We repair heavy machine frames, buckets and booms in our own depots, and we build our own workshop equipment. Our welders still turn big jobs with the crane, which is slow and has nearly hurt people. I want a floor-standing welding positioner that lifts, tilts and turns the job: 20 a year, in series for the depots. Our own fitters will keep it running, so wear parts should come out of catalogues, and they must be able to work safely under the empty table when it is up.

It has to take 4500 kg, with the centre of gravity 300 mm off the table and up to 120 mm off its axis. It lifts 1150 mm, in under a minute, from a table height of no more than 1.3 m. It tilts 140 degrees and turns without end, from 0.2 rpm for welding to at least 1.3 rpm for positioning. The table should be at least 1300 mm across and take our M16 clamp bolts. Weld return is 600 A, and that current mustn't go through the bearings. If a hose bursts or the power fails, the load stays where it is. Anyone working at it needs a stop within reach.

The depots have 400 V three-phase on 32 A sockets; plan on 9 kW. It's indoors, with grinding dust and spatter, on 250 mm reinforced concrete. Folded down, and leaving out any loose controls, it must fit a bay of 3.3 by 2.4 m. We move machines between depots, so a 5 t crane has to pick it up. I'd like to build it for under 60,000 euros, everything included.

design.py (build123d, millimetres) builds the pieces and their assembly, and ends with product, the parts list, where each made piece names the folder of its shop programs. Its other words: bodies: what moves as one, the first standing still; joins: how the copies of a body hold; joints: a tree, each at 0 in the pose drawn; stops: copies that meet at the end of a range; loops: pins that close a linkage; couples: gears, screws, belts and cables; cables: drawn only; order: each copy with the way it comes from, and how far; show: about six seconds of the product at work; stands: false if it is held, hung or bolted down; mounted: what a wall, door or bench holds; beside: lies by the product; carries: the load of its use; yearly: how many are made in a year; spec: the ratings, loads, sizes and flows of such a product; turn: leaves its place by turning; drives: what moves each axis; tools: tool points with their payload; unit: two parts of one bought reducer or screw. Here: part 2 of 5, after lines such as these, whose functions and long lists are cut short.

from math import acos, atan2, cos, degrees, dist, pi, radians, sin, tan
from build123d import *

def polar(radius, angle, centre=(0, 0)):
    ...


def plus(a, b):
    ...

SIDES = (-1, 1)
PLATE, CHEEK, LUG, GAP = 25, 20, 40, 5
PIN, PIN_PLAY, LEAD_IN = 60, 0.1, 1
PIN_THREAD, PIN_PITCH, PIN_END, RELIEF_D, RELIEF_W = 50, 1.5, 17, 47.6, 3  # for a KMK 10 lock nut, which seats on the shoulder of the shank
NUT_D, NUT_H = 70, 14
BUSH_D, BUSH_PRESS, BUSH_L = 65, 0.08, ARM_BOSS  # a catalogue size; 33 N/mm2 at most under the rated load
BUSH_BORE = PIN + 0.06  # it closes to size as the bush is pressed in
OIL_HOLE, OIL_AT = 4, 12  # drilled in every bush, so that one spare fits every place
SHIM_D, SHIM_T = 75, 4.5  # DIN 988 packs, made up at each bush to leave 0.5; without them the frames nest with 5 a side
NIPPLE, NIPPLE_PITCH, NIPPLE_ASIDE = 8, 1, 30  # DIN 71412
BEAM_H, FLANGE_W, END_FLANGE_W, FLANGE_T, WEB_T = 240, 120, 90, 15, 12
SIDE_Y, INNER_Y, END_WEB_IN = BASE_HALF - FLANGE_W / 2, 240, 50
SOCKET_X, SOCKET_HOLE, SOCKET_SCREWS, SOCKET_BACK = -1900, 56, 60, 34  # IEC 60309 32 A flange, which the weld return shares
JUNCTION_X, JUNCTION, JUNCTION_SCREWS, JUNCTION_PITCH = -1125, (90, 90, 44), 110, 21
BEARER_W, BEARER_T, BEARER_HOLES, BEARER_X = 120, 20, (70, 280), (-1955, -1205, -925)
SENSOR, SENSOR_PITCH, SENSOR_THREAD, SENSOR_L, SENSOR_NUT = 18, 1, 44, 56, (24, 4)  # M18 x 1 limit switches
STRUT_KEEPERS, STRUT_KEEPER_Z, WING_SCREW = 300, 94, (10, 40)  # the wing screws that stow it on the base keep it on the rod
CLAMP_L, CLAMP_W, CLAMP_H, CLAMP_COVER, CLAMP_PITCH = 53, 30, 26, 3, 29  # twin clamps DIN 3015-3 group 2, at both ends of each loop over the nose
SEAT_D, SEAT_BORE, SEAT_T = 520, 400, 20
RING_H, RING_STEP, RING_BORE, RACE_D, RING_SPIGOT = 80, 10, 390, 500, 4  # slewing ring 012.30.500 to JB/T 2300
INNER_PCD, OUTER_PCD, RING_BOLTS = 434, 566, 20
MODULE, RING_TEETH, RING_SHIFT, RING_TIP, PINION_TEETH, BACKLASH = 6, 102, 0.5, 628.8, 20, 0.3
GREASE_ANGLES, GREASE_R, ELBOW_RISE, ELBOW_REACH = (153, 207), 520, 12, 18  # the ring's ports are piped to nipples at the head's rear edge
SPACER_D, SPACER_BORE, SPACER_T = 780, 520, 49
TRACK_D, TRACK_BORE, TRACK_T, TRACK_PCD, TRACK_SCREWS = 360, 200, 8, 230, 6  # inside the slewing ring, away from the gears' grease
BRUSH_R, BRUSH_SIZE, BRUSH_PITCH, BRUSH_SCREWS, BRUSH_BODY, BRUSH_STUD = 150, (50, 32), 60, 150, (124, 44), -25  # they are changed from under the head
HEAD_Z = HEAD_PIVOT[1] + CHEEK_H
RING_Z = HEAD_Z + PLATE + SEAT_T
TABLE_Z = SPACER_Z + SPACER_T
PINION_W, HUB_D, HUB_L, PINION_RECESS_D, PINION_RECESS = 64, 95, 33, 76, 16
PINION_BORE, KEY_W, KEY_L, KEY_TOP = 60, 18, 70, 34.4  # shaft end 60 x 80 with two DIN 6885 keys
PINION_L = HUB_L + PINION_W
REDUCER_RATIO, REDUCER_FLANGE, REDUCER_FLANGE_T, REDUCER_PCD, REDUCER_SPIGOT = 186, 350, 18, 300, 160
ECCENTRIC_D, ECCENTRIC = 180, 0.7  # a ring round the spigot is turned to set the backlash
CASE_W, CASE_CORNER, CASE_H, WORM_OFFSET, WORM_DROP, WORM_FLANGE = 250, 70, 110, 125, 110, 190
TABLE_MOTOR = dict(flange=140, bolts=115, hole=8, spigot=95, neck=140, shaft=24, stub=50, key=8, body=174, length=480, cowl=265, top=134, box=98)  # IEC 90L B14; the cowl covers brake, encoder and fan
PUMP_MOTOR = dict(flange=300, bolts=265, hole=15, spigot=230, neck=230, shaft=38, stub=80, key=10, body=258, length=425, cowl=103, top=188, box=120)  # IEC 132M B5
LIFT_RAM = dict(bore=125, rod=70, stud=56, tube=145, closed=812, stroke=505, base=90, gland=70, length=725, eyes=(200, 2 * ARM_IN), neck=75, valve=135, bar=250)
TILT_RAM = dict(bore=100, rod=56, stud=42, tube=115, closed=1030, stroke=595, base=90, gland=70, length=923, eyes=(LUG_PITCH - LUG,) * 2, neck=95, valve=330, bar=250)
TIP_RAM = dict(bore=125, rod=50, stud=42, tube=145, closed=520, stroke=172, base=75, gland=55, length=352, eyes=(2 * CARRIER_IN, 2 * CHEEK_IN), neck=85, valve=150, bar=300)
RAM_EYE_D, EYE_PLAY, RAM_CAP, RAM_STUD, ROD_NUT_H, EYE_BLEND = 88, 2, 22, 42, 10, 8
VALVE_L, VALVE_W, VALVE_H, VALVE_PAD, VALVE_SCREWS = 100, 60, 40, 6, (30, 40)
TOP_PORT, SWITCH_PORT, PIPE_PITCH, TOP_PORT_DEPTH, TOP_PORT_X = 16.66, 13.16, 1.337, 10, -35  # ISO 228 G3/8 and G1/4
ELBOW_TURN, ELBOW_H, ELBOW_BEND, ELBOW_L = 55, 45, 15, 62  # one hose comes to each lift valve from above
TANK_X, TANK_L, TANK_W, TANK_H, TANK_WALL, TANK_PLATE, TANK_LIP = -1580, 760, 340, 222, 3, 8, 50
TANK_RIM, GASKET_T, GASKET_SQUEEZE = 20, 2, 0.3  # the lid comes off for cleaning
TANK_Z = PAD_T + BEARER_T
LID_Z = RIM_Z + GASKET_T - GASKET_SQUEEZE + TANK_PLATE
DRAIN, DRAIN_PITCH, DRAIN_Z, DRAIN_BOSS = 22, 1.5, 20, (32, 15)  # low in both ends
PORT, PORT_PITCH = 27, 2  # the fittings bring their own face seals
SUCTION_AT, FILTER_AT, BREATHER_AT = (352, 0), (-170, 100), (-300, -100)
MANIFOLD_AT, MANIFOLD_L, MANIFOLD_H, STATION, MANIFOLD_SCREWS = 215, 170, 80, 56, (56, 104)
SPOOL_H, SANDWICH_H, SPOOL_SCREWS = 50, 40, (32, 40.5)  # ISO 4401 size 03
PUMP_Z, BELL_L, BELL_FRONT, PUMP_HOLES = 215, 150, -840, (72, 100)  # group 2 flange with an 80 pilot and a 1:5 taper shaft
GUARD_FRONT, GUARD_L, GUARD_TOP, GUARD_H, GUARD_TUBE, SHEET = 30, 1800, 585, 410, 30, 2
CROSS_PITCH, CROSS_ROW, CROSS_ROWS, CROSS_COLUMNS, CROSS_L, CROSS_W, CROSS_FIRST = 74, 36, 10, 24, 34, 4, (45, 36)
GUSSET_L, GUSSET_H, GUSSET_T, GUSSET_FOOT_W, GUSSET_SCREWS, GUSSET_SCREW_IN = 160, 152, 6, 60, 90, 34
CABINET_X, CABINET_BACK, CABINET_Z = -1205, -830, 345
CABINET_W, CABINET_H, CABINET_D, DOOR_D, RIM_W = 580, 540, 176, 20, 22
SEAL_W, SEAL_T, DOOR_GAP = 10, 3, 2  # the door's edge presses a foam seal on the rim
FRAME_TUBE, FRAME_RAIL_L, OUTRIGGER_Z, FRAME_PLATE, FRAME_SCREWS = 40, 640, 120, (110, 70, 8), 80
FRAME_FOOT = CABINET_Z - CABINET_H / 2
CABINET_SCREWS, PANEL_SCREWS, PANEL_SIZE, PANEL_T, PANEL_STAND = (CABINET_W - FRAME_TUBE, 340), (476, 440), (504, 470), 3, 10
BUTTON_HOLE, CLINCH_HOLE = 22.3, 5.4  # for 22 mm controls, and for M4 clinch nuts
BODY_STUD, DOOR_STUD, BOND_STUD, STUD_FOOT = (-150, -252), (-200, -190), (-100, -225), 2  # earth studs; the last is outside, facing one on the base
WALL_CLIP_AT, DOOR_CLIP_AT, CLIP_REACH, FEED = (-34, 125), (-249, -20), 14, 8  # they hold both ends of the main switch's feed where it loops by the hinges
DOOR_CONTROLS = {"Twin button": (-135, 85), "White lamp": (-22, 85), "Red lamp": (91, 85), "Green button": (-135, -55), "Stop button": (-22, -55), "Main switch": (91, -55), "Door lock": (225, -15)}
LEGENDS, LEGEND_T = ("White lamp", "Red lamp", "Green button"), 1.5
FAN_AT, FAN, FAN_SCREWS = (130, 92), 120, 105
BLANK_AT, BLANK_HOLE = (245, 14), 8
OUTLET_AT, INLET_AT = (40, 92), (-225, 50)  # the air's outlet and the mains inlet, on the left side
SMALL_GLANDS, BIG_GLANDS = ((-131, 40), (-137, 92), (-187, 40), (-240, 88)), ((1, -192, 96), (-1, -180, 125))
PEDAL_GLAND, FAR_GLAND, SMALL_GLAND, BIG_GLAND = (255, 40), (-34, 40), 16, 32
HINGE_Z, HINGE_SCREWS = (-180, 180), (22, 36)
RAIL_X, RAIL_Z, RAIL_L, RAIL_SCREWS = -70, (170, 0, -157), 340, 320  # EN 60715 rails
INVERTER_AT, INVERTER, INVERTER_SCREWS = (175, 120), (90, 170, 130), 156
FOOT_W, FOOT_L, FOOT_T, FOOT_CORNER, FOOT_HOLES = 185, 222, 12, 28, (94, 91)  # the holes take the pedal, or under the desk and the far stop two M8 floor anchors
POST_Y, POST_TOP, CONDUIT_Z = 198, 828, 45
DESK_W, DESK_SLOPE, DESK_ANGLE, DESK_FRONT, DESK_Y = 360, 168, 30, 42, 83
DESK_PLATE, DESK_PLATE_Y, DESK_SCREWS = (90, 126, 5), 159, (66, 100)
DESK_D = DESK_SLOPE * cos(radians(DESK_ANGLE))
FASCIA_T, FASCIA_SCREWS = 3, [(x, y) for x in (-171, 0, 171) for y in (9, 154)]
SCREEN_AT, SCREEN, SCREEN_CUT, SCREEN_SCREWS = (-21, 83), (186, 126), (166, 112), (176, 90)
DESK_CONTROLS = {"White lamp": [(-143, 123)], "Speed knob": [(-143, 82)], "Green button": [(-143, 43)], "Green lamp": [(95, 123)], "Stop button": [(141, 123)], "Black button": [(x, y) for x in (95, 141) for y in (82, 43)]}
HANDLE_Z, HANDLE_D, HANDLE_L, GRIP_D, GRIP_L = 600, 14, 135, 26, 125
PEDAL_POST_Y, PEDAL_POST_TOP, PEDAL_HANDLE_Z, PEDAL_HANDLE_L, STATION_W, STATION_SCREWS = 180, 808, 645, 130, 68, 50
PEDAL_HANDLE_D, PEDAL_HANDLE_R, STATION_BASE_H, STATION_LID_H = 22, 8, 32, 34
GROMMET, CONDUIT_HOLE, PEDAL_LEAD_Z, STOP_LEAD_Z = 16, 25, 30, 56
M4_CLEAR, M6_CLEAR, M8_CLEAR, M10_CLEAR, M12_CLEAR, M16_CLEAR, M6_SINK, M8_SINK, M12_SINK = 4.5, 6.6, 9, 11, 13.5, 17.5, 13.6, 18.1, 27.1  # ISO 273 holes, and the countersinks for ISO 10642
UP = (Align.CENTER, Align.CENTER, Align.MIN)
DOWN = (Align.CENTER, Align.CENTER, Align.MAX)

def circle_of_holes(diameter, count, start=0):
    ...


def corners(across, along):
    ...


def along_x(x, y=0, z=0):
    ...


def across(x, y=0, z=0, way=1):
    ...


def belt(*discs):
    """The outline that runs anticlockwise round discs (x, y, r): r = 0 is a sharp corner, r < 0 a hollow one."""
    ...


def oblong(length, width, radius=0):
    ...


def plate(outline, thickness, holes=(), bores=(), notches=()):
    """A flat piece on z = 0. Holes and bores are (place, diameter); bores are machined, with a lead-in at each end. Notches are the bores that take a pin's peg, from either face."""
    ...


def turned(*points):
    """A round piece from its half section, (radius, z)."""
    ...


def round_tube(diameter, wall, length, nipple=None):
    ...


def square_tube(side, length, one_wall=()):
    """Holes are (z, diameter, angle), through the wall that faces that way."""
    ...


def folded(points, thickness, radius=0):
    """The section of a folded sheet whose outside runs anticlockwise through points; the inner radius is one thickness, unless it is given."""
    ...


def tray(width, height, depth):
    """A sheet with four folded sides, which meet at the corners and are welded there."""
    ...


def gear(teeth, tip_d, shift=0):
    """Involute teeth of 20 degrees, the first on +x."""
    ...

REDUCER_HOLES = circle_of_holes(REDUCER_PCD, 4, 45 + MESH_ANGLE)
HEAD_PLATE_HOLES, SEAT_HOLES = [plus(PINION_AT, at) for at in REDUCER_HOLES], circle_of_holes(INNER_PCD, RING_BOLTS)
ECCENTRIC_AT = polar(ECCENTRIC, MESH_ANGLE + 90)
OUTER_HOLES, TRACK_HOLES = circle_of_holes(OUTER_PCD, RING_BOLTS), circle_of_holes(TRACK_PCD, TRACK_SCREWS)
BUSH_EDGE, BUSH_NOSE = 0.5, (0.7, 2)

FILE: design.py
def make_bush():
    bore, r = BUSH_BORE / 2, (BUSH_D + BUSH_PRESS) / 2
    with BuildPart() as bush:
        add(turned(
            (bore + BUSH_EDGE, 0), (r, 0), (r, BUSH_NOSE[1] - BUSH_L), (r - BUSH_NOSE[0], -BUSH_L),
            (bore + BUSH_EDGE, -BUSH_L), (bore, BUSH_EDGE - BUSH_L), (bore, -BUSH_EDGE),
        ))  # its grease pockets are left out
        with Locations(Location((0, 0, -OIL_AT), (0, -90, 0))):
            Cylinder(OIL_HOLE / 2, BUSH_D, align=UP, mode=Mode.SUBTRACT)  # in the arm it is pressed in line with the nipple
    return bush.part


# Oil tank

TANK_SCREWS = corners(BEARER_X[1] - BEARER_X[0] + BEARER_HOLES[0], BEARER_HOLES[1])
LID_L, LID_W = TANK_L + 2 * TANK_RIM, TANK_W + 2 * TANK_RIM
LID_SCREWS = [*(at for k in (1, 3, 5) for at in corners((LID_L - TANK_RIM) * k / 5, LID_W - TANK_RIM)), *corners(LID_L - TANK_RIM, (LID_W - TANK_RIM) / 3)]
LID_PORTS = (SUCTION_AT, FILTER_AT, BREATHER_AT)
MANIFOLD_HOLES = [plus((MANIFOLD_AT, 0), at) for at in corners(*MANIFOLD_SCREWS)]


def make_tank_floor():
    return plate(oblong(TANK_L + 2 * TANK_LIP, TANK_W + 14, 10), TANK_PLATE, [(at, M12_CLEAR) for at in TANK_SCREWS])


def make_tank_wall():
    """One long and one short side; two of them close the tank."""
    with BuildPart() as wall:
        with BuildSketch(Plane.XZ):
            add(folded([(TANK_WALL - TANK_L / 2, 0), (TANK_L / 2, 0), (TANK_L / 2, TANK_W - TANK_WALL)], TANK_WALL))
        extrude(amount=TANK_H / 2, both=True)
        with Locations(along_x(TANK_L / 2, DRAIN_Z - TANK_H / 2, TANK_W / 2)):
            Cylinder(DRAIN / 2 + 1, 3 * TANK_WALL, mode=Mode.SUBTRACT)
    return wall.part


def tank_frame(thickness, hole):
    with BuildSketch() as outline:
        RectangleRounded(LID_L, LID_W, 10)
        RectangleRounded(TANK_L - 2 * TANK_WALL, TANK_W - 2 * TANK_WALL, TANK_WALL, mode=Mode.SUBTRACT)
    return plate(outline.sketch, thickness, [(at, hole) for at in LID_SCREWS])


def make_tank_rim():
    return tank_frame(TANK_PLATE, 6)


def make_tank_gasket():
    return tank_frame(GASKET_T, M6_CLEAR)


def make_tank_lid():
    return plate(oblong(LID_L, LID_W, 10), TANK_PLATE, [*((at, PORT) for at in LID_PORTS), *((at, 8) for at in MANIFOLD_HOLES), *((at, M6_CLEAR) for at in LID_SCREWS)])


# Guards


def make_guard_sheet():
    with BuildSketch() as cross:
        for angle in (45, -45):
            Rectangle(CROSS_L, CROSS_W, rotation=angle)
    with BuildPart() as sheet:
        with BuildSketch():
            Rectangle(GUARD_L, GUARD_H, align=(Align.MAX, Align.MAX))
            with Locations(*((-CROSS_FIRST[0] - (column + row % 2 / 2) * CROSS_PITCH, -CROSS_FIRST[1] - row * CROSS_ROW) for row in range(CROSS_ROWS) for column in range(CROSS_COLUMNS - row % 2))):
                add(cross.sketch, mode=Mode.SUBTRACT)
        extrude(amount=SHEET)
    return sheet.part


def make_guard_rail():
    return square_tube(GUARD_TUBE, GUARD_L)


VENT = 5  # lets the air out of a tube that is welded shut
GUARD_POST_L, GUARD_POST_HOLES = GUARD_H - 2 * GUARD_TUBE, [(GUARD_TUBE, VENT, 0)]


def make_guard_post():
    return square_tube(GUARD_TUBE, GUARD_POST_L, one_wall=GUARD_POST_HOLES)


def make_guard_gusset():
    return plate(belt((-GUSSET_L / 2, 0, 0), (GUSSET_L / 2, 0, 0), (46 - GUSSET_L / 2, GUSSET_H, 0), (-GUSSET_L / 2, GUSSET_H, 0)), GUSSET_T)


def make_guard_foot():
    return plate(oblong(GUSSET_L, GUSSET_FOOT_W), GUSSET_T, [((s * GUSSET_SCREWS / 2, GUSSET_FOOT_W / 2 - GUSSET_SCREW_IN), 11) for s in SIDES])


# Cabinet and its frame

FRAME_TOP = CABINET_Z + CABINET_H / 2
FRAME_POST_L = FRAME_TOP - FRAME_TUBE - FRAME_FOOT
FRAME_POST_HOLES = [(CABINET_Z + s * CABINET_SCREWS[1] / 2 - FRAME_FOOT, d, angle) for s in SIDES for d, angle in ((9, 270), (15, 90))]  # the screws' heads pass the rear wall
OUTRIGGER_L = -CABINET_BACK - FRAME_TUBE - SIDE_Y - WEB_T / 2 - FRAME_PLATE[2]
OUTRIGGER_VENT = [(OUTRIGGER_L / 2, VENT, 270)]


def make_frame_rail():
    return square_tube(FRAME_TUBE, FRAME_RAIL_L)


def make_frame_post():
    return square_tube(FRAME_TUBE, FRAME_POST_L, one_wall=FRAME_POST_HOLES)


def make_outrigger():
    return square_tube(FRAME_TUBE, OUTRIGGER_L, one_wall=OUTRIGGER_VENT)


def make_frame_plate():
    return plate(oblong(*FRAME_PLATE[:2], 5), FRAME_PLATE[2], [((s * FRAME_SCREWS / 2, 0), 11) for s in SIDES])


def cabinet_side(side, height, depth):
    """A place on the outside of the cabinet's right (1) or left (-1) side, with z pointing out."""
    return Location(Plane((side * CABINET_W / 2, height, depth), x_dir=(0, 1, 0), z_dir=(side, 0, 0)))


GLAND_PLACES = [*(cabinet_side(1, *at) for at in SMALL_GLANDS), *(Location((x, -CABINET_H / 2, depth), (90, 0, 0)) for x, depth in (PEDAL_GLAND, FAR_GLAND))]
HINGE_HOLES = [z + s * HINGE_SCREWS[1] / 2 for z in HINGE_Z for s in SIDES]
DOOR_FACE = CABINET_D + SHEET + DOOR_GAP + DOOR_D
HINGE_DEPTH = CABINET_D + (SHEET + DOOR_GAP) / 2
BODY_HINGE_DEPTH = HINGE_DEPTH - HINGE_SCREWS[0] / 2
OUTLET, INLET = cabinet_side(-1, *OUTLET_AT), cabinet_side(-1, *INLET_AT)
WALL_SCREW_PLACES = [place * Location(at) for place, pitch in ((OUTLET, FAN_SCREWS), (INLET, SOCKET_SCREWS)) for at in corners(pitch, pitch)]


def make_cabinet_body():
    with BuildPart() as body:
        add(tray(CABINET_W, CABINET_H, CABINET_D))
        fan = cabinet_side(1, *FAN_AT)
        for places, d in (
            ([Location(at) for at in corners(*CABINET_SCREWS) + corners(*PANEL_SCREWS)], 9),
            ([fan, OUTLET], FAN - 8),
            ([INLET], SOCKET_HOLE),
            ([cabinet_side(1, *BLANK_AT)], BLANK_HOLE),
            ([fan * Location(at) for at in corners(FAN_SCREWS, FAN_SCREWS)], 4.5),
            (GLAND_PLACES, SMALL_GLAND + 0.3),
            ([cabinet_side(*at) for at in BIG_GLANDS], BIG_GLAND + 0.3),
            ([*(cabinet_side(-1, z, BODY_HINGE_DEPTH) for z in HINGE_HOLES), *WALL_SCREW_PLACES], CLINCH_HOLE),
        ):
            with Locations(*places):
                Cylinder(d / 2, 3 * SHEET, mode=Mode.SUBTRACT)
    return body.part


def cabinet_frame(width, thickness):
    with BuildSketch() as outline:
        RectangleRounded(CABINET_W, CABINET_H, SHEET)
        RectangleRounded(CABINET_W - 2 * width, CABINET_H - 2 * width, 8, mode=Mode.SUBTRACT)
    return plate(outline.sketch, thickness)


def make_cabinet_rim():
    return cabinet_frame(RIM_W, SHEET)


def make_door_seal():
    return cabinet_frame(SEAL_W, SEAL_T)


DOOR_HINGE_DEPTH = DOOR_FACE - HINGE_DEPTH - HINGE_SCREWS[0] / 2


def make_cabinet_door():
    with BuildPart() as door:
        add(tray(CABINET_W, CABINET_H, DOOR_D))
        with Locations(*((-x, z) for x, z in DOOR_CONTROLS.values())):
            Hole(BUTTON_HOLE / 2)
        with Locations(*(cabinet_side(1, z, DOOR_HINGE_DEPTH) for z in HINGE_HOLES)):
            Cylinder(CLINCH_HOLE / 2, 3 * SHEET, mode=Mode.SUBTRACT)
    return door.part


RAIL_HOLES = [(RAIL_X + s * RAIL_SCREWS / 2, z) for z in RAIL_Z for s in SIDES]
INVERTER_HOLES = [plus(INVERTER_AT, (0, s * INVERTER_SCREWS / 2)) for s in SIDES]


def make_mounting_panel():
    return plate(oblong(*PANEL_SIZE, 5), PANEL_T, [*((at, 9) for at in corners(*PANEL_SCREWS)), *((at, CLINCH_HOLE) for at in RAIL_HOLES + INVERTER_HOLES)])


# Pedestal and pedal post

FOOT_SCREWS = [(s * FOOT_HOLES[0] / 2, FOOT_HOLES[1]) for s in SIDES]


def make_stand_foot():
    half, cut = FOOT_W / 2, FOOT_CORNER
    with BuildPart() as foot:
        add(plate(belt((-half, 0, 0), (half, 0, 0), (half, FOOT_L - cut, 0), (half - cut, FOOT_L, 0), (cut - half, FOOT_L, 0), (-half, FOOT_L - cut, 0)), FOOT_T))
        with Locations(*(Location(at, (180, 0, 0)) for at in FOOT_SCREWS)):
            CounterSinkHole(M8_CLEAR / 2, M8_SINK / 2, counter_sink_angle=90)
    return foot.part


PEDESTAL_POST_L, PEDESTAL_HOLES = POST_TOP - DESK_PLATE[2] - FOOT_T, [(CONDUIT_Z - FOOT_T, CONDUIT_HOLE, 180)]
DESK_HOLES = [plus((0, DESK_PLATE_Y), at) for at in corners(*DESK_SCREWS)]


def make_pedestal_post():
    return square_tube(FRAME_TUBE, PEDESTAL_POST_L, one_wall=PEDESTAL_HOLES)


def make_pedestal_handle():
    return round_tube(HANDLE_D, 0, HANDLE_L)


def make_desk_plate():
    return plate(oblong(*DESK_PLATE[:2], 5), DESK_PLATE[2], [((0, POST_Y - DESK_PLATE_Y), GROMMET + 8), *((at, 4.5) for at in corners(*DESK_SCREWS))])


def make_desk_tray():
    """The desk is of aluminium, so that the pedestal stands on its small foot."""
    rise, inset = tan(radians(DESK_ANGLE)), SHEET / cos(radians(DESK_ANGLE)) + 0.2
    top = lambda y: DESK_FRONT + y * rise - inset
    front, back = SHEET + 0.2, DESK_D - SHEET - 0.2
    with BuildPart() as desk:
        with BuildSketch(Plane.XZ):
            add(folded([(-DESK_W / 2, 150), (-DESK_W / 2, 0), (DESK_W / 2, 0), (DESK_W / 2, 150)], SHEET))
        extrude(amount=-DESK_D)
        with BuildSketch(Plane.YZ):
            add(belt((front, -1, 0), (back, -1, 0), (back, top(back) - 5, 0), (back - 5, top(back - 5), 0), (front + 2, top(front + 2), 0), (front, top(front) - 2, 0)))
        extrude(amount=DESK_W, both=True, mode=Mode.INTERSECT)
        with Locations((0, POST_Y - DESK_Y)):
            Hole(GROMMET / 2)
        with Locations((0, -DESK_Y)), Locations(*DESK_HOLES):
            Hole(CLINCH_HOLE / 2)
    return desk.part


def make_desk_hood():
    """Drawn face down, with y up the slope."""
    back = DESK_FRONT + DESK_SLOPE * sin(radians(DESK_ANGLE))
    with BuildPart() as hood:
        with BuildSketch(Plane.YZ):
            add(folded([polar(DESK_FRONT, 90 + DESK_ANGLE), (0, 0), (DESK_SLOPE, 0), polar(back, 90 + DESK_ANGLE, (DESK_SLOPE, 0))], SHEET))
        extrude(amount=DESK_W / 2, both=True)
        with BuildSketch():
            with Locations((0, SCREEN_AT[1] - 1)):
                RectangleRounded(DESK_W - 30, 130, 6)
            with Locations(*FASCIA_SCREWS):
                Circle(CLINCH_HOLE / 2)
        extrude(amount=SHEET, mode=Mode.SUBTRACT)
    return hood.part


SCREEN_HOLES = [plus(SCREEN_AT, at) for at in corners(*SCREEN_SCREWS)]


def make_desk_fascia():
    with BuildSketch() as outline:
        with Locations((0, DESK_SLOPE / 2 - 2)):
            RectangleRounded(DESK_W, DESK_SLOPE - 4, 3)
        with Locations(SCREEN_AT):
            RectangleRounded(*SCREEN_CUT, 1, mode=Mode.SUBTRACT)
    return plate(outline.sketch, FASCIA_T, [*((at, BUTTON_HOLE) for places in DESK_CONTROLS.values() for at in places), *((at, 4.5) for at in FASCIA_SCREWS), *((at, 3.4) for at in SCREEN_HOLES)])


PEDAL_POST_HOLES = [(z - FOOT_T, GROMMET, angle) for z, angle in ((PEDAL_LEAD_Z, 90), (PEDAL_LEAD_Z, 270), (STOP_LEAD_Z, 270))]


def make_pedal_post():
    return square_tube(GUARD_TUBE, PEDAL_POST_TOP - FOOT_T, one_wall=PEDAL_POST_HOLES)


def make_stop_post():
    """For the far side; its lead comes in at the back."""
    return square_tube(GUARD_TUBE, PEDAL_POST_TOP - FOOT_T, one_wall=PEDAL_POST_HOLES[:1])


def make_pedal_handle():
    with BuildPart() as handle:
        Cylinder(PEDAL_HANDLE_D / 2, PEDAL_HANDLE_L, align=UP)
        fillet(handle.edges().sort_by(Axis.Z)[-1], PEDAL_HANDLE_R)
    return handle.part


STATION_HOLES = [(s * STATION_SCREWS / 2, s * STATION_SCREWS / 2) for s in SIDES]


def make_station_plate():
    return plate(oblong(STATION_W, STATION_W, 4), SHEET, [((0, 0), GROMMET), *((at, 4.5) for at in STATION_HOLES)])


# Bought: fasteners


def cap_screw(d, length):
    head, key = {3: (5.5, 2.5), 4: (7, 3), 5: (8.5, 4), 6: (10, 5), 8: (13, 6), 10: (16, 8), 12: (18, 10), 16: (24, 14)}[d]
    with BuildPart() as screw:
        add(turned((0, d), (head / 2 - d / 10, d), (head / 2, 0.9 * d), (head / 2, 0), (d / 2, 0), (d / 2, 0.5 - length), (d / 2 - 0.5, -length), (0, -length)))
        with BuildSketch(Plane.XY.offset(d)):
            RegularPolygon(key / 2, 6, major_radius=False)
        extrude(amount=-0.55 * d, mode=Mode.SUBTRACT)
    return screw.part


def hexagon(flats, height, bore=0):
    with BuildPart() as piece:
        with BuildSketch():
            RegularPolygon(flats / 2, 6, major_radius=False)
            if bore:
                Circle(bore / 2, mode=Mode.SUBTRACT)
        extrude(amount=height)
    return piece.part


HEX_HEADS = {8: (13, 5.3), 12: (18, 7.5), 16: (24, 10), 24: (36, 15)}


def hex_bolt(d, length):
    with BuildPart() as bolt:
        add(hexagon(*HEX_HEADS[d]))
        Cylinder(d / 2, length, align=DOWN)
    return bolt.part


def socket_screw(key, top, *points):
    with BuildPart() as screw:
        add(turned(*points))
        with BuildSketch(Plane.XY.offset(top)):
            RegularPolygon(key / 2, 6, major_radius=False)
        extrude(amount=-0.55 * key, mode=Mode.SUBTRACT)
    return screw.part


def button_screw(length):
    return socket_screw(2.5, 2.2, (0, 2.2), (1.6, 2.2), (3.2, 1.2), (3.8, 0.4), (3.8, 0), (2, 0), (2, -length), (0, -length))


def countersunk_screw(d, length):
    """ISO 10642"""
    return socket_screw({6: 4, 8: 5, 12: 8}[d], 0, (0, 0), (1.12 * d, 0), (d / 2, -0.62 * d), (d / 2, -length), (0, -length))


def make_set_screw():
    return socket_screw(4, 0, (0, 0), (4, 0), (4, -9.4), (3.4, -10), (0, -10))


def make_wing_screw():
    d, length = WING_SCREW
    with BuildPart() as screw:
        add(turned((0, -length), (d / 2, -length), (d / 2, 0), (10, 0), (8, 12), (0, 12)))
        with BuildSketch(Plane.XZ):
            add([belt((0, 8, 6), (s * 16, 16, 9)) for s in SIDES])
        extrude(amount=2, both=True)
    return screw.part


def make_ring_nut():
    with BuildPart() as nut:
        add(turned((PIN_THREAD / 2, 0), (NUT_D / 2, 0), (NUT_D / 2, NUT_H - 3), (NUT_D / 2 - 4, NUT_H), (PIN_THREAD / 2, NUT_H)))
        with PolarLocations(NUT_D / 2, 4):
            Box(5, 6, NUT_H, align=UP, mode=Mode.SUBTRACT)
    return nut.part


def make_clinch_nut():
    """z = 0 is the back of the sheet; its knurled shank is pressed in."""
    return turned((2, 2), (3.95, 2), (3.95, 0), (CLINCH_HOLE / 2 + 0.02, 0), (CLINCH_HOLE / 2 + 0.02, -1.4), (2, -1.4))


def make_earth_stud():
    return turned((0, 0), (7, 0), (7, STUD_FOOT), (3, STUD_FOOT), (3, STUD_FOOT + 10), (0, STUD_FOOT + 10))


LUG_TAIL = (20, 0, 2.5)


def make_earth_lug():
    with BuildPart() as lug:
        with BuildSketch():
            Circle(6)
            Rectangle(12, 5, align=(Align.MIN, Align.CENTER))
            Circle(3.2, mode=Mode.SUBTRACT)
        extrude(amount=1)
        with Locations((LUG_TAIL[0], 0)):
            Box(10, 5, 5, align=(Align.MAX, Align.CENTER, Align.MIN))  # crimp
    return lug.part


CLIP_LOOP = (CLIP_REACH, 0, FEED / 2 + 1.5)


def make_cable_clip():
    with BuildPart() as clip:
        add(plate(belt((0, 0, 6), (CLIP_REACH, -6, 0), (CLIP_REACH, 6, 0)), 1, [((0, 0), 6.4)]))
        with Locations(across(*CLIP_LOOP)):
            Cylinder(FEED / 2 + 1.6, 12)
            Hole(FEED / 2)
        split(bisect_by=Plane.XY)
    return clip.part


def twin_clamp(*bores):
    """What it grips runs along x."""
    with BuildPart() as clamp:
        Box(CLAMP_W, CLAMP_L, CLAMP_H, align=UP)
        Box(CLAMP_W, CLAMP_L - 2, CLAMP_H + CLAMP_COVER, align=UP)
        Hole(M8_CLEAR / 2)
        for s, d in zip(SIDES, bores):
            with Locations(along_x(0, s * CLAMP_PITCH / 2, CLAMP_H / 2)):
                Hole(d / 2)
    return clamp.part


def dowel(d, length):
    return turned((0, 0), (d / 2 - 0.5, 0), (d / 2, 1.5), (d / 2, length - 1.5), (d / 2 - 0.5, length), (0, length))


def make_shim_pack():
    return round_tube(SHIM_D, (SHIM_D - PIN) / 2 - 0.05, SHIM_T)


def make_grease_elbow():
    with BuildPart() as elbow:
        add(turned((0, -5.5), (NIPPLE / 2, -5.5), (NIPPLE / 2, 0), (0, 0)))
        add(hexagon(11, ELBOW_RISE + 6))
        with Locations(along_x(0, 0, ELBOW_RISE)):
            Cylinder(5, ELBOW_REACH, align=UP)
    return elbow.part


def make_grease_nipple():
    with BuildPart() as nipple:
        add(turned((0, -5.5), (NIPPLE / 2, -5.5), (NIPPLE / 2, 0), (2.4, 0), (2.4, 6), (3.25, 7.5), (2.2, 10), (0, 10)))
        add(hexagon(9, 3))
    return nipple.part


# Bought: rams, along +x from the foot's pin, with the ports up


def ram_top(ram):
    return ram["tube"] / 2 + VALVE_PAD


def ram_eye(gap, neck, neck_d, blend=0):
    """A cross tube on the origin, and its neck toward +x."""
    with BuildPart() as eye:
        with Locations(across(0)):
            Cylinder(RAM_EYE_D / 2, gap - 2 * EYE_PLAY)
        with Locations(along_x(0)):
            Cylinder(neck_d / 2, neck, align=UP)
        if blend:
            fillet(eye.edges().filter_by(GeomType.BSPLINE), blend)  # the weld
        with Locations(across(0)):
            Hole(PIN / 2)
    return eye.part


def ram_barrel(ram):
    nose, r, top = ram["length"], ram["tube"] / 2, ram_top(ram)
    bore, rod, gland = ram["bore"] / 2, ram["rod"] / 2 + 0.05, nose - ram["gland"]
    cap = ram["rod"] / 2 + RAM_CAP
    with BuildPart() as barrel:
        with Locations(along_x(0)):
            add(turned((0, 50), (r - 8, 50), (r, 58), (r, nose - RAM_CAP), (cap, nose - RAM_CAP), (cap, nose), (rod, nose), (rod, gland), (bore, gland), (bore, ram["base"]), (0, ram["base"])))
        add(ram_eye(ram["eyes"][0], 55, 76))
        with Locations((ram["valve"], 0, top)):
            Box(VALVE_L, VALVE_W, VALVE_PAD + 7, align=DOWN)  # pad of the holding valve
        with Locations((gland - 10, 0, top + 8)):
            Cylinder(13, VALVE_PAD + 13, align=DOWN)  # port of the rod's side
        with Locations(along_x(ram["valve"] + VALVE_L / 2, 0, top - 5)):
            Cylinder(5, gland - 10 - ram["valve"] - VALVE_L / 2, align=UP)  # steel pipe to it
        with Locations((ram["valve"], 0, top)), Locations(*corners(*VALVE_SCREWS)):
            Cylinder(3, 11, align=DOWN, mode=Mode.SUBTRACT)
    return barrel.part


def ram_rod(ram):
    """Drawn with the ram closed."""
    piston, rod = ram["length"] - ram["gland"] - ram["stroke"], ram["rod"] / 2
    base, stud = ram["base"], ram["stud"] / 2
    bore, end = ram["bore"] / 2 - 0.05, ram["closed"] - ram["neck"]
    seal = (base + piston) / 2
    with BuildPart() as part:
        with Locations(along_x(0)):
            add(turned((0, base), (bore, base), (bore, seal - 5), (bore - 4, seal - 5), (bore - 4, seal + 5), (bore, seal + 5), (bore, piston), (rod, piston), (rod, end), (stud, end), (stud, end + RAM_STUD), (0, end + RAM_STUD)))
        with Locations(along_x(end - ROD_NUT_H)):
            add(hexagon(ram["rod"] + 6, ROD_NUT_H))  # lock nut
    return part.part


def ram_rod_eye(ram, blend=0):
    with BuildPart() as eye:
        with Locations(Location((ram["closed"], 0, 0), (0, 0, 180))):
            add(ram_eye(ram["eyes"][1], ram["neck"], ram["rod"] + 14, blend))
        with Locations(along_x(ram["closed"] - ram["neck"])):
            Cylinder(ram["stud"] / 2, RAM_STUD + 2, align=UP, mode=Mode.SUBTRACT)
    return eye.part


def make_lift_barrel():
    return ram_barrel(LIFT_RAM)


def make_lift_rod():
    return ram_rod(LIFT_RAM)


def make_lift_eye():
    return ram_rod_eye(LIFT_RAM)


def make_tilt_barrel():
    return ram_barrel(TILT_RAM)


def make_tilt_rod():
    return ram_rod(TILT_RAM)


def make_tilt_eye():
    return ram_rod_eye(TILT_RAM, EYE_BLEND)


GAUGE_PORT = (TIP_RAM["length"] - TIP_RAM["gland"] - 10, 0, ram_top(TIP_RAM) + 8)  # on the rod's side, behind the holding valve


def make_tip_barrel():
    with BuildPart() as barrel:
        add(ram_barrel(TIP_RAM))
        with Locations(GAUGE_PORT):
            Cylinder(SWITCH_PORT / 2, TOP_PORT_DEPTH + 2, align=DOWN, mode=Mode.SUBTRACT)
    return barrel.part


def make_tip_rod():
    return ram_rod(TIP_RAM)


def make_tip_eye():
    return ram_rod_eye(TIP_RAM)


VALVE_PORTS = [(VALVE_L / 2 + 22, s * 16, VALVE_H - 15) for s in SIDES]


def make_holding_valve():
    with BuildPart() as valve:
        Box(VALVE_L, VALVE_W, VALVE_H, align=UP)
        for x, y, z in VALVE_PORTS:
            with Locations(along_x(VALVE_L / 2, y, z)):
                add(hexagon(19, x - VALVE_L / 2))  # G3/8 hose fitting
            with Locations(Location((-VALVE_L / 2, y, z), (0, -90, 0))):
                add(hexagon(22, 18))  # cartridge
                Cylinder(7, 42, align=UP)  # and its adjuster
        with Locations(*corners(*VALVE_SCREWS)):
            Hole(3.3)
        with Locations((TOP_PORT_X, 0, VALVE_H)):
            Cylinder(TOP_PORT / 2, TOP_PORT_DEPTH + 2, align=DOWN, mode=Mode.SUBTRACT)  # the other way in to the piston's side
    return valve.part


def port_fitting(port, height):
    with BuildPart() as fitting:
        add(hexagon(22, height))
        Cylinder(port / 2, TOP_PORT_DEPTH, align=DOWN)
    return fitting.part


def make_hose_elbow():
    with BuildPart() as elbow:
        add(port_fitting(TOP_PORT, 18))
        with BuildLine(Plane.XZ) as path:
            FilletPolyline((0, 0), (0, ELBOW_H), (ELBOW_L, ELBOW_H), radius=ELBOW_BEND)
        with BuildSketch():
            Circle(5)
        sweep(path=path.line)
        with Locations(along_x(ELBOW_L, 0, ELBOW_H)):
            Cylinder(8.5, 34, align=DOWN)  # ferrule
    return elbow.part


SWITCH_PLUG = (-12, 0, 40)


def make_pressure_switch():
    with BuildPart() as switch:
        add(port_fitting(SWITCH_PORT, 10))
        Cylinder(10.5, SWITCH_PLUG[2] - 6, align=UP)
        with Locations((-3, 0, SWITCH_PLUG[2])):
            Box(18, 12, 12)  # angled M12 plug
    return switch.part


# Bought: slewing ring, reducer, motors and earth brush

BALL_D = 25
RING_PORTS = [Rot(0, 0, a) * along_x(RING_BORE / 2 - 0.2, 0, RING_H / 2) * Rot(180, 0, 0) for a in GREASE_ANGLES]


def make_slewing_inner_ring():
    race, top = RACE_D / 2 - 0.1, RING_H - RING_STEP
    with BuildPart() as ring:
        add(turned((RING_BORE / 2, -RING_SPIGOT), (SEAT_BORE / 2 - 0.05, -RING_SPIGOT), (SEAT_BORE / 2 - 0.05, 0), (race, 0), (race, top), (RING_BORE / 2, top)))
        with Locations((0, 0, RING_H / 2)):
            Torus(RACE_D / 2, BALL_D / 2)  # the row of balls
        with Locations(*SEAT_HOLES):
            Hole(M16_CLEAR / 2)
        with Locations(*RING_PORTS):
            Cylinder(NIPPLE / 2, 9, align=DOWN, mode=Mode.SUBTRACT)
    return ring.part


def make_slewing_gear_ring():
    with BuildPart() as ring:
        with Locations((0, 0, RING_STEP)):
            Cylinder(OUTER_PCD / 2 + 14, RING_H - RING_STEP, align=UP)
            Cylinder(SPACER_BORE / 2 - 0.05, RING_H - RING_STEP + RING_SPIGOT, align=UP)
        Hole(RACE_D / 2)
        with Locations((0, 0, RING_H / 2)):
            Torus(RACE_D / 2, BALL_D / 2 + 0.1, mode=Mode.SUBTRACT)
        with Locations((0, 0, RING_H)), Locations(*OUTER_HOLES):
            Cylinder(8, 32, align=DOWN, mode=Mode.SUBTRACT)
        with BuildSketch(Plane.XY.offset(RING_STEP)):
            add(gear(RING_TEETH, RING_TIP, RING_SHIFT))
            Circle(OUTER_PCD / 2 + 12, mode=Mode.SUBTRACT)
        extrude(amount=RING_H - 2 * RING_STEP)
    return ring.part


SHAFT_SHOULDER = RING_Z + RING_H / 2 - PINION_W / 2 - HUB_L - HEAD_Z
SHAFT_END = SHAFT_SHOULDER + PINION_L - PINION_RECESS - 1
MOTOR_HOLES = circle_of_holes(TABLE_MOTOR["bolts"], 4, 45)


JOURNAL, JOURNAL_FOOT = 70, -168

def make_reducer_case():
    """Its flange lies on z = 0, the output points up, the worm runs along x."""
    worm = Location(Plane((0, WORM_OFFSET, -WORM_DROP), x_dir=(0, 0, 1), z_dir=(-1, 0, 0)))
    spigot, flange, under = REDUCER_SPIGOT / 2 - 0.02, REDUCER_FLANGE / 2, -WORM_DROP - CASE_H / 2
    with BuildPart() as case:
        add(turned(
            (0, SHAFT_SHOULDER - 1), (spigot - LEAD_IN, SHAFT_SHOULDER - 1), (spigot, SHAFT_SHOULDER - 1 - LEAD_IN), (spigot, 0), (flange, 0), (flange, -REDUCER_FLANGE_T), (95, -REDUCER_FLANGE_T),
            (95, under), (85, under - 15), (0, under - 15),
        ))
        with BuildSketch(Plane.XY.offset(under)) as section:
            Rectangle(CASE_W, CASE_W)
            chamfer(section.vertices(), CASE_CORNER)
        extrude(amount=CASE_H)
        with Locations(along_x(CASE_W / 2, 0, -WORM_DROP)):
            with GridLocations(1, 14, 1, 5):
                Box(CASE_H, 6, 8, align=UP)  # fins
            with Locations(*corners(CASE_H - 24, 86)):
                Box(24, 24, 8, align=UP)  # feet
                Cylinder(6, 24, mode=Mode.SUBTRACT)
        with Locations(worm):
            Box(80, 90, 170)
            Cylinder(36, WORM_FLANGE, align=UP)
            with Locations((0, 0, WORM_FLANGE)):
                Cylinder(TABLE_MOTOR["flange"] / 2, 12, align=DOWN)
                Cylinder(TABLE_MOTOR["spigot"] / 2 + 0.02, 4, align=DOWN, mode=Mode.SUBTRACT)
                with Locations(*MOTOR_HOLES):
                    Cylinder(4.5, 12, align=DOWN, mode=Mode.SUBTRACT)
                Cylinder(20.05, WORM_FLANGE + 76, align=DOWN, mode=Mode.SUBTRACT)
            Cylinder(25, 92, mode=Mode.SUBTRACT)
        with Locations((0, 0, -WORM_DROP)):
            Cylinder(WORM_OFFSET - 18, 44, mode=Mode.SUBTRACT)
        with Locations((0, 0, JOURNAL_FOOT)):
            Cylinder(JOURNAL / 2 + 0.05, 200, align=UP, mode=Mode.SUBTRACT)
        with Locations(*REDUCER_HOLES):
            Cylinder(M16_CLEAR / 2, REDUCER_FLANGE_T, align=DOWN, mode=Mode.SUBTRACT)
    return case.part


def make_reducer_eccentric():
    with BuildPart() as ring:
        with Locations(ECCENTRIC_AT):
            Cylinder(ECCENTRIC_D / 2 - 0.06, PLATE, align=UP)
        chamfer(ring.edges().sort_by(Axis.Z)[-1], LEAD_IN)
        Hole(REDUCER_SPIGOT / 2)
        with Locations((0, 0, PLATE)), PolarLocations((ECCENTRIC_D + REDUCER_SPIGOT) / 4, 6):
            Cylinder(2.5, 8, align=DOWN, mode=Mode.SUBTRACT)  # for a pin spanner
    return ring.part


def make_reducer_output():
    r, wheel, journal, foot = PINION_BORE / 2 - 0.01, WORM_OFFSET - 22.5, JOURNAL / 2, JOURNAL_FOOT + 0.2
    with BuildPart() as shaft:
        add(turned(
            (0, foot), (journal, foot), (journal, -WORM_DROP - 21.8), (wheel, -WORM_DROP - 21.8), (wheel, 21.8 - WORM_DROP), (journal, 21.8 - WORM_DROP), (journal, SHAFT_SHOULDER), (r, SHAFT_SHOULDER),
            (r, SHAFT_END - 1), (r - 1, SHAFT_END), (6, SHAFT_END), (6, SHAFT_END - 28), (0, SHAFT_END - 28),
        ))
        fillet(shaft.edges().filter_by(GeomType.CIRCLE).filter_by(lambda e: abs(e.radius - r) < 0.001).sort_by(Axis.Z)[0], LEAD_IN)
        with Locations((0, 0, SHAFT_SHOULDER + 7)), PolarLocations(KEY_TOP - 5.9, 2):
            Box(11, KEY_W - 0.02, KEY_L, align=UP)  # keys
    return shaft.part


def keyed_bore(motor, depth):
    """The room for a motor's shaft and key, from z = 0 up."""
    with BuildPart() as room:
        Cylinder(motor["shaft"] / 2 + 0.01, depth, align=UP)
        with Locations((0, motor["shaft"] / 2)):
            Box(motor["key"] + 0.02, 6.6, depth, align=UP)
    return room.part


def make_reducer_worm():
    """In the motor's own frame."""
    with BuildPart() as worm:
        add(turned((0, 5), (20, 5), (20, WORM_FLANGE - 45.8), (22, WORM_FLANGE - 45.8), (22, WORM_FLANGE + 45.8), (20, WORM_FLANGE + 45.8), (20, WORM_FLANGE + 75.8), (0, WORM_FLANGE + 75.8)))
        add(keyed_bore(TABLE_MOTOR, TABLE_MOTOR["stub"] + 2), mode=Mode.SUBTRACT)
    return worm.part


def motor_box_at(motor):
    return -0.19 * motor["body"] - 14 - 0.62 * motor["box"]


def motor_stator(motor):
    """The flange lies on z = 0, the shaft points up, the terminal box faces +y."""
    body, length, box = motor["body"], motor["length"], motor["box"]
    front, back = -0.19 * body - 14, motor["cowl"] - length
    with BuildPart() as housing:
        with BuildSketch(Plane.XY.offset(front)):
            Circle(0.44 * body)
            with PolarLocations(0.45 * body, 24):
                Rectangle(0.09 * body, 0.02 * body)
        extrude(amount=back - front)
        Cylinder(motor["neck"] / 2 - 6, -front, align=DOWN)
        Cylinder(motor["flange"] / 2, 14, align=DOWN)
        Cylinder(motor["spigot"] / 2, 3, align=UP)
        add(turned((0, back), (body / 2, back), (body / 2, 10 - length), (body / 2 - 10, -length), (0, -length)))  # fan cowl
        with Locations((0, motor["top"], motor_box_at(motor))):
            Box(box, motor["top"] - 0.4 * body, box, align=(Align.CENTER, Align.MAX, Align.CENTER))
        with PolarLocations(motor["bolts"] / 2, 4, 45):
            Cylinder(motor["hole"] / 2, 32, mode=Mode.SUBTRACT)
        with Locations((0, 0, 20 - length)):
            Cylinder(motor["shaft"] / 2 + 0.05, length, align=UP, mode=Mode.SUBTRACT)
        with Locations((0, 0, front - 10)):
            Cylinder(0.25 * body + 0.4, front - back - 20, align=DOWN, mode=Mode.SUBTRACT)
    return housing.part


def motor_rotor(motor):
    body, length = motor["body"], motor["length"]
    front, back = -0.19 * body - 14, motor["cowl"] - length
    with BuildPart() as rotor:
        with Locations((0, 0, motor["stub"])):
            Cylinder(motor["shaft"] / 2, motor["stub"] + length - 20.2, align=DOWN)
        with Locations((0, 0, front - 10.2)):
            Cylinder(0.25 * body, front - back - 20.4, align=DOWN)
        with Locations((0, motor["shaft"] / 2, motor["stub"] / 2 + 2)):
            Box(motor["key"], 6, motor["stub"] - 12)
    return rotor.part


ENCODER_PLUG = (0, TABLE_MOTOR["body"] / 2 + 20, 120 - TABLE_MOTOR["length"])


def make_table_motor_stator():
    with BuildPart() as housing:
        add(motor_stator(TABLE_MOTOR))
        with Locations(across(*ENCODER_PLUG)):
            Cylinder(10, 22, align=DOWN)
    return housing.part


def make_table_motor_rotor():
    return motor_rotor(TABLE_MOTOR)


def make_pump_motor_stator():
    return motor_stator(PUMP_MOTOR)


def make_pump_motor_rotor():
    return motor_rotor(PUMP_MOTOR)


BRUSH_H = TABLE_Z - TRACK_T - HEAD_Z
BRUSH_X, BRUSH_STUD_END = [s * BRUSH_PITCH / 2 for s in SIDES], BRUSH_BODY[1] / 2 + 12


def make_brush_holder():
    with BuildPart() as holder:
        Box(BRUSH_SCREWS + 24, BRUSH_BODY[1], 10, align=DOWN)
        Box(*BRUSH_BODY, 40, align=DOWN)
        Box(*BRUSH_BODY, BRUSH_H - 12, align=UP)
        with Locations(*(across(x, 0, BRUSH_STUD) for x in BRUSH_X)):
            Cylinder(9, BRUSH_STUD_END, align=UP)  # studs of the weld return
        with Locations(*((x, 0, BRUSH_H - 60) for x in BRUSH_X)):
            Box(*plus(BRUSH_SIZE, (0.2, 0.2)), 60, align=UP, mode=Mode.SUBTRACT)
        with GridLocations(BRUSH_SCREWS, 1, 2, 1):
            Hole(4.5)
    return holder.part


def make_earth_brush():
    with BuildPart() as brush:
        with Locations((0, 0, BRUSH_H)):
            Box(*BRUSH_SIZE, 60, align=DOWN)
    return brush.part


def make_limit_switch():
    """Its sensing face lies on z = 0."""
    return turned((0, 0), (SENSOR / 2, 0), (SENSOR / 2, SENSOR_THREAD), (5, SENSOR_THREAD + 4), (5, SENSOR_L), (0, SENSOR_L))


# Bought: power unit


def make_bell_housing():
    """In the motor's own frame; its foot points to -y."""
    drop = PUMP_Z - TANK_Z
    foot = BELL_FRONT - BEARER_X[2]
    with BuildPart() as bell:
        add(turned((PUMP_MOTOR["spigot"] / 2 + 0.02, 0), (150, 0), (150, 22), (122, 22), (85, BELL_L), (40.02, BELL_L), (40.02, BELL_L - 16), (78, BELL_L - 16), (PUMP_MOTOR["spigot"] / 2 + 0.02, 10)))
        with Locations((0, -drop, foot)):
            Box(BEARER_HOLES[1] + 36, 16, BEARER_HOLES[0] + 36, align=(Align.CENTER, Align.MIN, Align.CENTER))
            Box(60, drop - 99, 60, align=(Align.CENTER, Align.MIN, Align.CENTER))
            with Locations(*(Location((x, 0, z), (90, 0, 0)) for z, x in corners(*BEARER_HOLES))):
                Cylinder(6.75, 32, mode=Mode.SUBTRACT)
        with PolarLocations(PUMP_MOTOR["bolts"] / 2, 4, 45):
            Cylinder(6, 22, align=UP, mode=Mode.SUBTRACT)
        with Locations((0, 0, BELL_L)), Locations(*corners(*PUMP_HOLES)):
            Cylinder(4, 16, align=DOWN, mode=Mode.SUBTRACT)
    return bell.part


SET_SCREW_AT, HUB_R, JAW_R, JAW_GAP, JAW_ANGLE = 48, 32.5, 17, 20, 27
TAPER, TAPER_FROM, TAPER_L, PUMP_KEY, PUMP_KEY_TOP, PUMP_SHAFT_L = 17, 10, 17, 3, 9.6, 40  # from the pump's flange
PUMP_HUB_Z = BELL_L - TAPER_FROM - TAPER_L - 1.5  # where the nut bears
MOTOR_HUB_Z = PUMP_HUB_Z - JAW_GAP


def jaws(z, length, start, count=4):
    with BuildPart() as jaw:
        with BuildSketch(Plane.XZ):
            with Locations((JAW_R, z)):
                Rectangle(HUB_R - JAW_R, length, align=(Align.MIN, Align.MIN))
        revolve(axis=Axis.Z, revolution_arc=JAW_ANGLE)
    return [Rot(0, 0, start + 360 * k / count) * jaw.part for k in range(count)]


def make_coupling():
    """The motor's hub."""
    with BuildPart() as coupling:
        add(turned((0, 30), (HUB_R, 30), (HUB_R, MOTOR_HUB_Z), (0, MOTOR_HUB_Z)))
        add(jaws(MOTOR_HUB_Z, JAW_GAP - 2, 0))
        add(keyed_bore(PUMP_MOTOR, PUMP_MOTOR["stub"]), mode=Mode.SUBTRACT)
        with Locations(across(0, 0, SET_SCREW_AT)):
            Cylinder(4, 40, align=UP, mode=Mode.SUBTRACT)
    return coupling.part


def make_coupling_spider():
    with BuildPart() as spider:
        add(turned((13, MOTOR_HUB_Z), (HUB_R - 0.5, MOTOR_HUB_Z), (HUB_R - 0.5, PUMP_HUB_Z), (13, PUMP_HUB_Z)))
        add(jaws(MOTOR_HUB_Z, JAW_GAP, 0, 8), mode=Mode.SUBTRACT)
    return spider.part


def make_pump_hub():
    """The nut draws it onto the pump's taper and key."""
    back = BELL_L - TAPER_FROM - 1
    cone = lambda z: (TAPER / 2 - (BELL_L - TAPER_FROM - z) / 10, z)
    with BuildPart() as hub:
        add(turned(cone(PUMP_HUB_Z), (HUB_R, PUMP_HUB_Z), (HUB_R, back), cone(back)))
        add(jaws(MOTOR_HUB_Z + 2, JAW_GAP - 2, 45))
        with Locations((0, PUMP_KEY_TOP + 0.2, PUMP_HUB_Z)):
            Box(PUMP_KEY + 0.02, TAPER / 2, back - PUMP_HUB_Z, align=(Align.CENTER, Align.MAX, Align.MIN), mode=Mode.SUBTRACT)
    return hub.part


def make_pump_shaft():
    """With the driving gear, whose teeth are left out"""
    tip = -TAPER_FROM - TAPER_L
    with BuildPart() as shaft:
        add(turned(
            (0, -PUMP_SHAFT_L), (6, -PUMP_SHAFT_L), (6, tip), (TAPER / 2 - TAPER_L / 10, tip), (TAPER / 2, -TAPER_FROM), (TAPER / 2, 40), (18, 40), (18, 60), (TAPER / 2, 60), (TAPER / 2, 80), (0, 80),
        ))
        with Locations((0, PUMP_KEY_TOP, -TAPER_FROM - 2)):
            Box(PUMP_KEY, 6.5, 13, align=(Align.CENTER, Align.MAX, Align.MAX))  # key
    return shaft.part


PUMP_L, PUMP_PORTS, SUCTION_Z = 100, 60, 27
PUMP_INLET = LID_Z + SUCTION_Z - PUMP_Z


def make_gear_pump():
    """Its flange lies on z = 0 and its body stands above; oil comes in by the elbow and leaves at the side."""
    with BuildPart() as pump:
        with BuildSketch():
            RectangleRounded(90, 120, 10)
        extrude(amount=16)
        with BuildSketch():
            SlotOverall(100, 62, rotation=90)
        extrude(amount=PUMP_L)
        Cylinder(40, 6, align=DOWN)
        with Locations(across(0, 45, PUMP_PORTS)):
            add(hexagon(32, 25))
            Cylinder(15, PUMP_INLET - 30, align=UP)
        with Locations((0, PUMP_INLET, PUMP_PORTS)):
            Cylinder(13, 30, align=UP)
        with Locations(along_x(-51, 0, PUMP_PORTS)):
            add(hexagon(27, 25))
        with Locations(*corners(*PUMP_HOLES)):
            Cylinder(4.5, 32, mode=Mode.SUBTRACT)
        add(turned((0, -6), (TAPER / 2 + 0.03, -6), (TAPER / 2 + 0.03, 39.9), (18.1, 39.9), (18.1, 60.1), (TAPER / 2 + 0.03, 60.1), (TAPER / 2 + 0.03, 81), (0, 81)), mode=Mode.SUBTRACT)
    return pump.part


def lid_fitting(*points):
    """Screws into the tank's lid; points are its outline above the lid."""
    return turned((0, -TANK_PLATE - 4), (PORT / 2, -TANK_PLATE - 4), (PORT / 2, 0), *points)


BASKET_TOP, BASKET_THREAD = -110, 14


def make_suction_strainer():
    with BuildPart() as strainer:
        add(lid_fitting((19, 0), (19, 12), (15, 12), (15, 42), (0, 42)))
        Cylinder(DRAIN / 2, BASKET_THREAD - BASKET_TOP, align=DOWN)
        with Locations(along_x(0, 0, SUCTION_Z)):
            Cylinder(13, 30, align=UP)
    return strainer.part


def make_strainer_basket():
    with BuildPart() as basket:
        add(turned((0, BASKET_TOP - 105), (23, BASKET_TOP - 105), (23, BASKET_TOP - 10), (0, BASKET_TOP - 10)))
        with Locations((0, 0, BASKET_TOP - 10)):
            add(hexagon(30, 10))
        with Locations((0, 0, BASKET_TOP)):
            Cylinder(DRAIN / 2, 95, align=DOWN, mode=Mode.SUBTRACT)
    return basket.part


def make_drain_boss():
    return round_tube(DRAIN_BOSS[0], (DRAIN_BOSS[0] - DRAIN) / 2, DRAIN_BOSS[1])


def make_drain_plug():
    with BuildPart() as plug:
        add(turned((0, -14), (DRAIN / 2, -14), (DRAIN / 2, 0), (13.5, 0), (13.5, 4), (0, 4)))
        add(hexagon(19, 12))
    return plug.part


def make_drain_cock():
    with BuildPart() as cock:
        add(turned((0, -14), (DRAIN / 2, -14), (DRAIN / 2, 0), (13.5, 0), (13.5, 36), (7, 36), (7, 58), (0, 58)))
        add(hexagon(27, 10))
        with Locations(across(0, 0, 22)):
            Cylinder(5, 24, align=UP)
            with Locations((0, 0, 24)):
                Box(44, 10, 8, align=UP)  # handle
    return cock.part


def make_return_filter():
    with BuildPart() as head:
        add(lid_fitting((45, 0), (45, 34), (48, 34), (48, 140), (38, 150), (0, 150)))
        Cylinder(11, TANK_H - 60, align=DOWN)
        with Locations(along_x(0, 0, 16)):
            Cylinder(12, 60, align=UP)
    return head.part


def make_filler_breather():
    return lid_fitting((20, 0), (20, 22), (38, 22), (38, 54), (30, 62), (0, 62))


STATIONS = {"Tilt": -STATION, "Tip": 0, "Lift": STATION}
PORT_Z, PORT_Y, SPOOL_Z = (32, 62), 58, MANIFOLD_H + SANDWICH_H
SPOOL_HOLES = [plus((x, 0), at) for x in STATIONS.values() for at in corners(*SPOOL_SCREWS)]
PRESSURE_PORT, RETURN_PORT, PLUG_Y, PLUG_TOP = (20, 62), (22, 18), 65, 80
UNLOADER_PLUG = (-MANIFOLD_L / 2 - 32, 21, 100)


def make_manifold():
    with BuildPart() as block:
        Box(MANIFOLD_L, 80, MANIFOLD_H, align=UP)
        Box(MANIFOLD_L - 30, MANIFOLD_SCREWS[1] + 20, 12, align=UP)
        with Locations(*(across(x, s * 40, z, s) for x in STATIONS.values() for z in PORT_Z for s in SIDES)):
            add(hexagon(19, PORT_Y - 40))
        with Locations(along_x(MANIFOLD_L / 2, *PRESSURE_PORT), Location((-MANIFOLD_L / 2, *RETURN_PORT), (0, -90, 0))):
            add(hexagon(24, 18))  # pressure in, return out
        with Locations(Location((-MANIFOLD_L / 2, -16, 52), (0, -90, 0))):
            add(hexagon(27, 30))  # relief valve
        with Locations(Location((-MANIFOLD_L / 2, UNLOADER_PLUG[1], 56), (0, -90, 0))):
            Cylinder(18, 56, align=UP)  # unloading valve
        with Locations(UNLOADER_PLUG):
            Box(28, 28, 32, align=DOWN)  # and its plug
        with Locations(along_x(MANIFOLD_L / 2, -22, 62)):
            Cylinder(6, 14, align=UP)
            with Locations((0, 0, 14)):
                Cylinder(25, 22, align=UP)  # gauge
        with Locations((0, 0, MANIFOLD_H)), Locations(*SPOOL_HOLES):
            Cylinder(2.5, 13, align=DOWN, mode=Mode.SUBTRACT)
        with Locations(*corners(*MANIFOLD_SCREWS)):
            Cylinder(4.5, 24, mode=Mode.SUBTRACT)
    return block.part


def make_section_relief():
    with BuildPart() as valve:
        Box(46, 84, SANDWICH_H, align=UP)
        with Locations(*(across(0, s * 42, SANDWICH_H / 2, s) for s in SIDES)):
            add(hexagon(24, 22))  # cartridge
            Cylinder(8, 52, align=UP)  # and the cap that seals its adjuster
        with Locations(*corners(*SPOOL_SCREWS)):
            Hole(2.75)
    return valve.part


def make_solenoid_valve():
    with BuildPart() as valve:
        Box(46, 72, SPOOL_H, align=UP)
        with Locations(across(0, 0, 26)):
            Cylinder(22, 200)
        with GridLocations(1, 2 * PLUG_Y, 1, 2), Locations((0, 0, PLUG_TOP)):
            Box(28, 28, 34, align=DOWN)  # keyed plugs, EN 175301-803 form A
        with Locations(*corners(*SPOOL_SCREWS)):
            Hole(2.75)
    return valve.part


# Bought: sockets and junction box, each with its flange on z = 0


def socket(screw, *points):
    with BuildPart() as body:
        extrude(oblong(SOCKET_SCREWS + 15, SOCKET_SCREWS + 15, 6), 6)
        add(turned((0, -SOCKET_BACK), (SOCKET_HOLE / 2 - 2, -SOCKET_BACK), (SOCKET_HOLE / 2 - 2, 0), *points))
        with Locations(*corners(SOCKET_SCREWS, SOCKET_SCREWS)):
            Hole(screw / 2)
    return body.part


def make_mains_inlet():
    with BuildPart() as inlet:
        add(socket(4.5, (32, 0), (32, 52), (29, 52), (29, 8), (0, 8)))
        with PolarLocations(15, 5), Locations((0, 0, 8)):
            Cylinder(3, 40, align=UP)
        with Locations((0, -33, 32)):
            Box(8, 6, 20, align=UP)  # key
    return inlet.part


def make_return_socket():
    return socket(M6_CLEAR, (22, 0), (22, 24), (6.5, 24), (6.5, -8), (0, -8))


JUNCTION_GLANDS = [(JUNCTION_PITCH * (column - 1.5), JUNCTION_PITCH * (1.5 - row)) for row in range(4) for column in range(4)]
JUNCTION_ENTRIES = (-15, 15)


def make_junction_box():
    with BuildPart() as box:
        extrude(oblong(*JUNCTION[:2], 6), JUNCTION[2])
        Box(30, JUNCTION_SCREWS + 16, 6, align=UP)
        with Locations((0, 0, JUNCTION[2])), Locations(*JUNCTION_GLANDS):
            Cylinder(6, 8, align=UP)  # M12 sockets
        with Locations(*(along_x(-JUNCTION[0] / 2 - 8, y, 26) for y in JUNCTION_ENTRIES)):
            Cylinder(9, 8, align=UP)
        with GridLocations(1, JUNCTION_SCREWS, 1, 2):
            Hole(3.3)
    return box.part


# Bought: controls, each with its front on z = 0 and an M22 neck through the panel


def control(*points):
    return turned((0, -14), (11, -14), (11, 0), *points)


def make_push_button():
    return control((14.5, 0), (14.5, 9), (13.5, 11), (12, 11), (11.5, 10), (11, 12), (0, 12.5))


def make_lamp():
    return control((14.5, 0), (14.5, 5), (13.5, 5), (13.5, 12), (10, 16), (0, 17))


def make_stop_button():
    return control((15, 0), (15, 11), (11, 11), (11, 20), (20, 23), (20, 32), (14, 37), (0, 39))


def make_stop_label():
    return turned((BUTTON_HOLE / 2 + 4, 0), (30, 0), (30, 1), (BUTTON_HOLE / 2 + 4, 1))


def make_stop_ring():
    return turned((BUTTON_HOLE / 2 + 4, 0), (19, 0), (19, 9), (17, 11), (BUTTON_HOLE / 2 + 4, 11))


def make_legend_holder():
    """The control's bezel clamps it to the door."""
    with BuildPart() as holder:
        with BuildSketch():
            Circle(15)
            RectangleRounded(30, 34, 2, align=(Align.CENTER, Align.MIN))
            Circle(BUTTON_HOLE / 2, mode=Mode.SUBTRACT)
        extrude(amount=LEGEND_T)
        with BuildSketch(Plane.XY.offset(LEGEND_T)):
            with Locations((0, 25)):
                RectangleRounded(30, 18, 2)
                Rectangle(26, 13, mode=Mode.SUBTRACT)
        extrude(amount=3)
    return holder.part


def make_speed_knob():
    with BuildPart() as knob:
        add(control((15, 0), (15, 6), (12, 6), (11, 24), (0, 24)))
        with PolarLocations(12.5, 8), Locations((0, 0, 7)):
            Cylinder(2, 20, align=UP, mode=Mode.SUBTRACT)
    return knob.part


def make_twin_button():
    with BuildPart() as button:
        add(control((0, 0)))
        with BuildSketch():
            SlotOverall(56, 30, rotation=90)
        extrude(amount=10)
        with GridLocations(1, 28, 1, 2):
            Box(22, 17, 15, align=UP)
    return button.part


def make_main_switch():
    with BuildPart() as switch:
        add(control((0, 0)))
        with BuildSketch():
            RectangleRounded(66, 66, 5)
        extrude(amount=8)
    return switch.part


def make_switch_handle():
    with BuildPart() as handle:
        with Locations((0, 0, 8)):
            Cylinder(24, 10, align=UP)
            Box(56, 12, 30, align=UP)
    return handle.part


def make_door_lock():
    with BuildPart() as lock:
        add(control((14, 0), (14, 5), (10, 9), (0, 9)))
        with Locations((0, 0, 9)):
            Box(2.5, 9, 12, align=UP)
        with Locations(along_x(0, 0, 30)):
            Cylinder(12, 2.5)  # the key
        with Locations((0, -35, 30)):
            Box(2.5, 52, 9)  # and its spare
    return lock.part


def make_lock_cam():
    reach = CABINET_W / 2 - RIM_W + 8 - DOOR_CONTROLS["Door lock"][0]
    with BuildPart() as cam:
        add(turned((11, 0), (14, 0), (14, -DOOR_D - DOOR_GAP - 3), (0, -DOOR_D - DOOR_GAP - 3), (0, -13), (11, -13)))
        with Locations((reach / 2, 0, -DOOR_D - DOOR_GAP)):
            Box(reach, 18, 3, align=DOWN)
    return cam.part
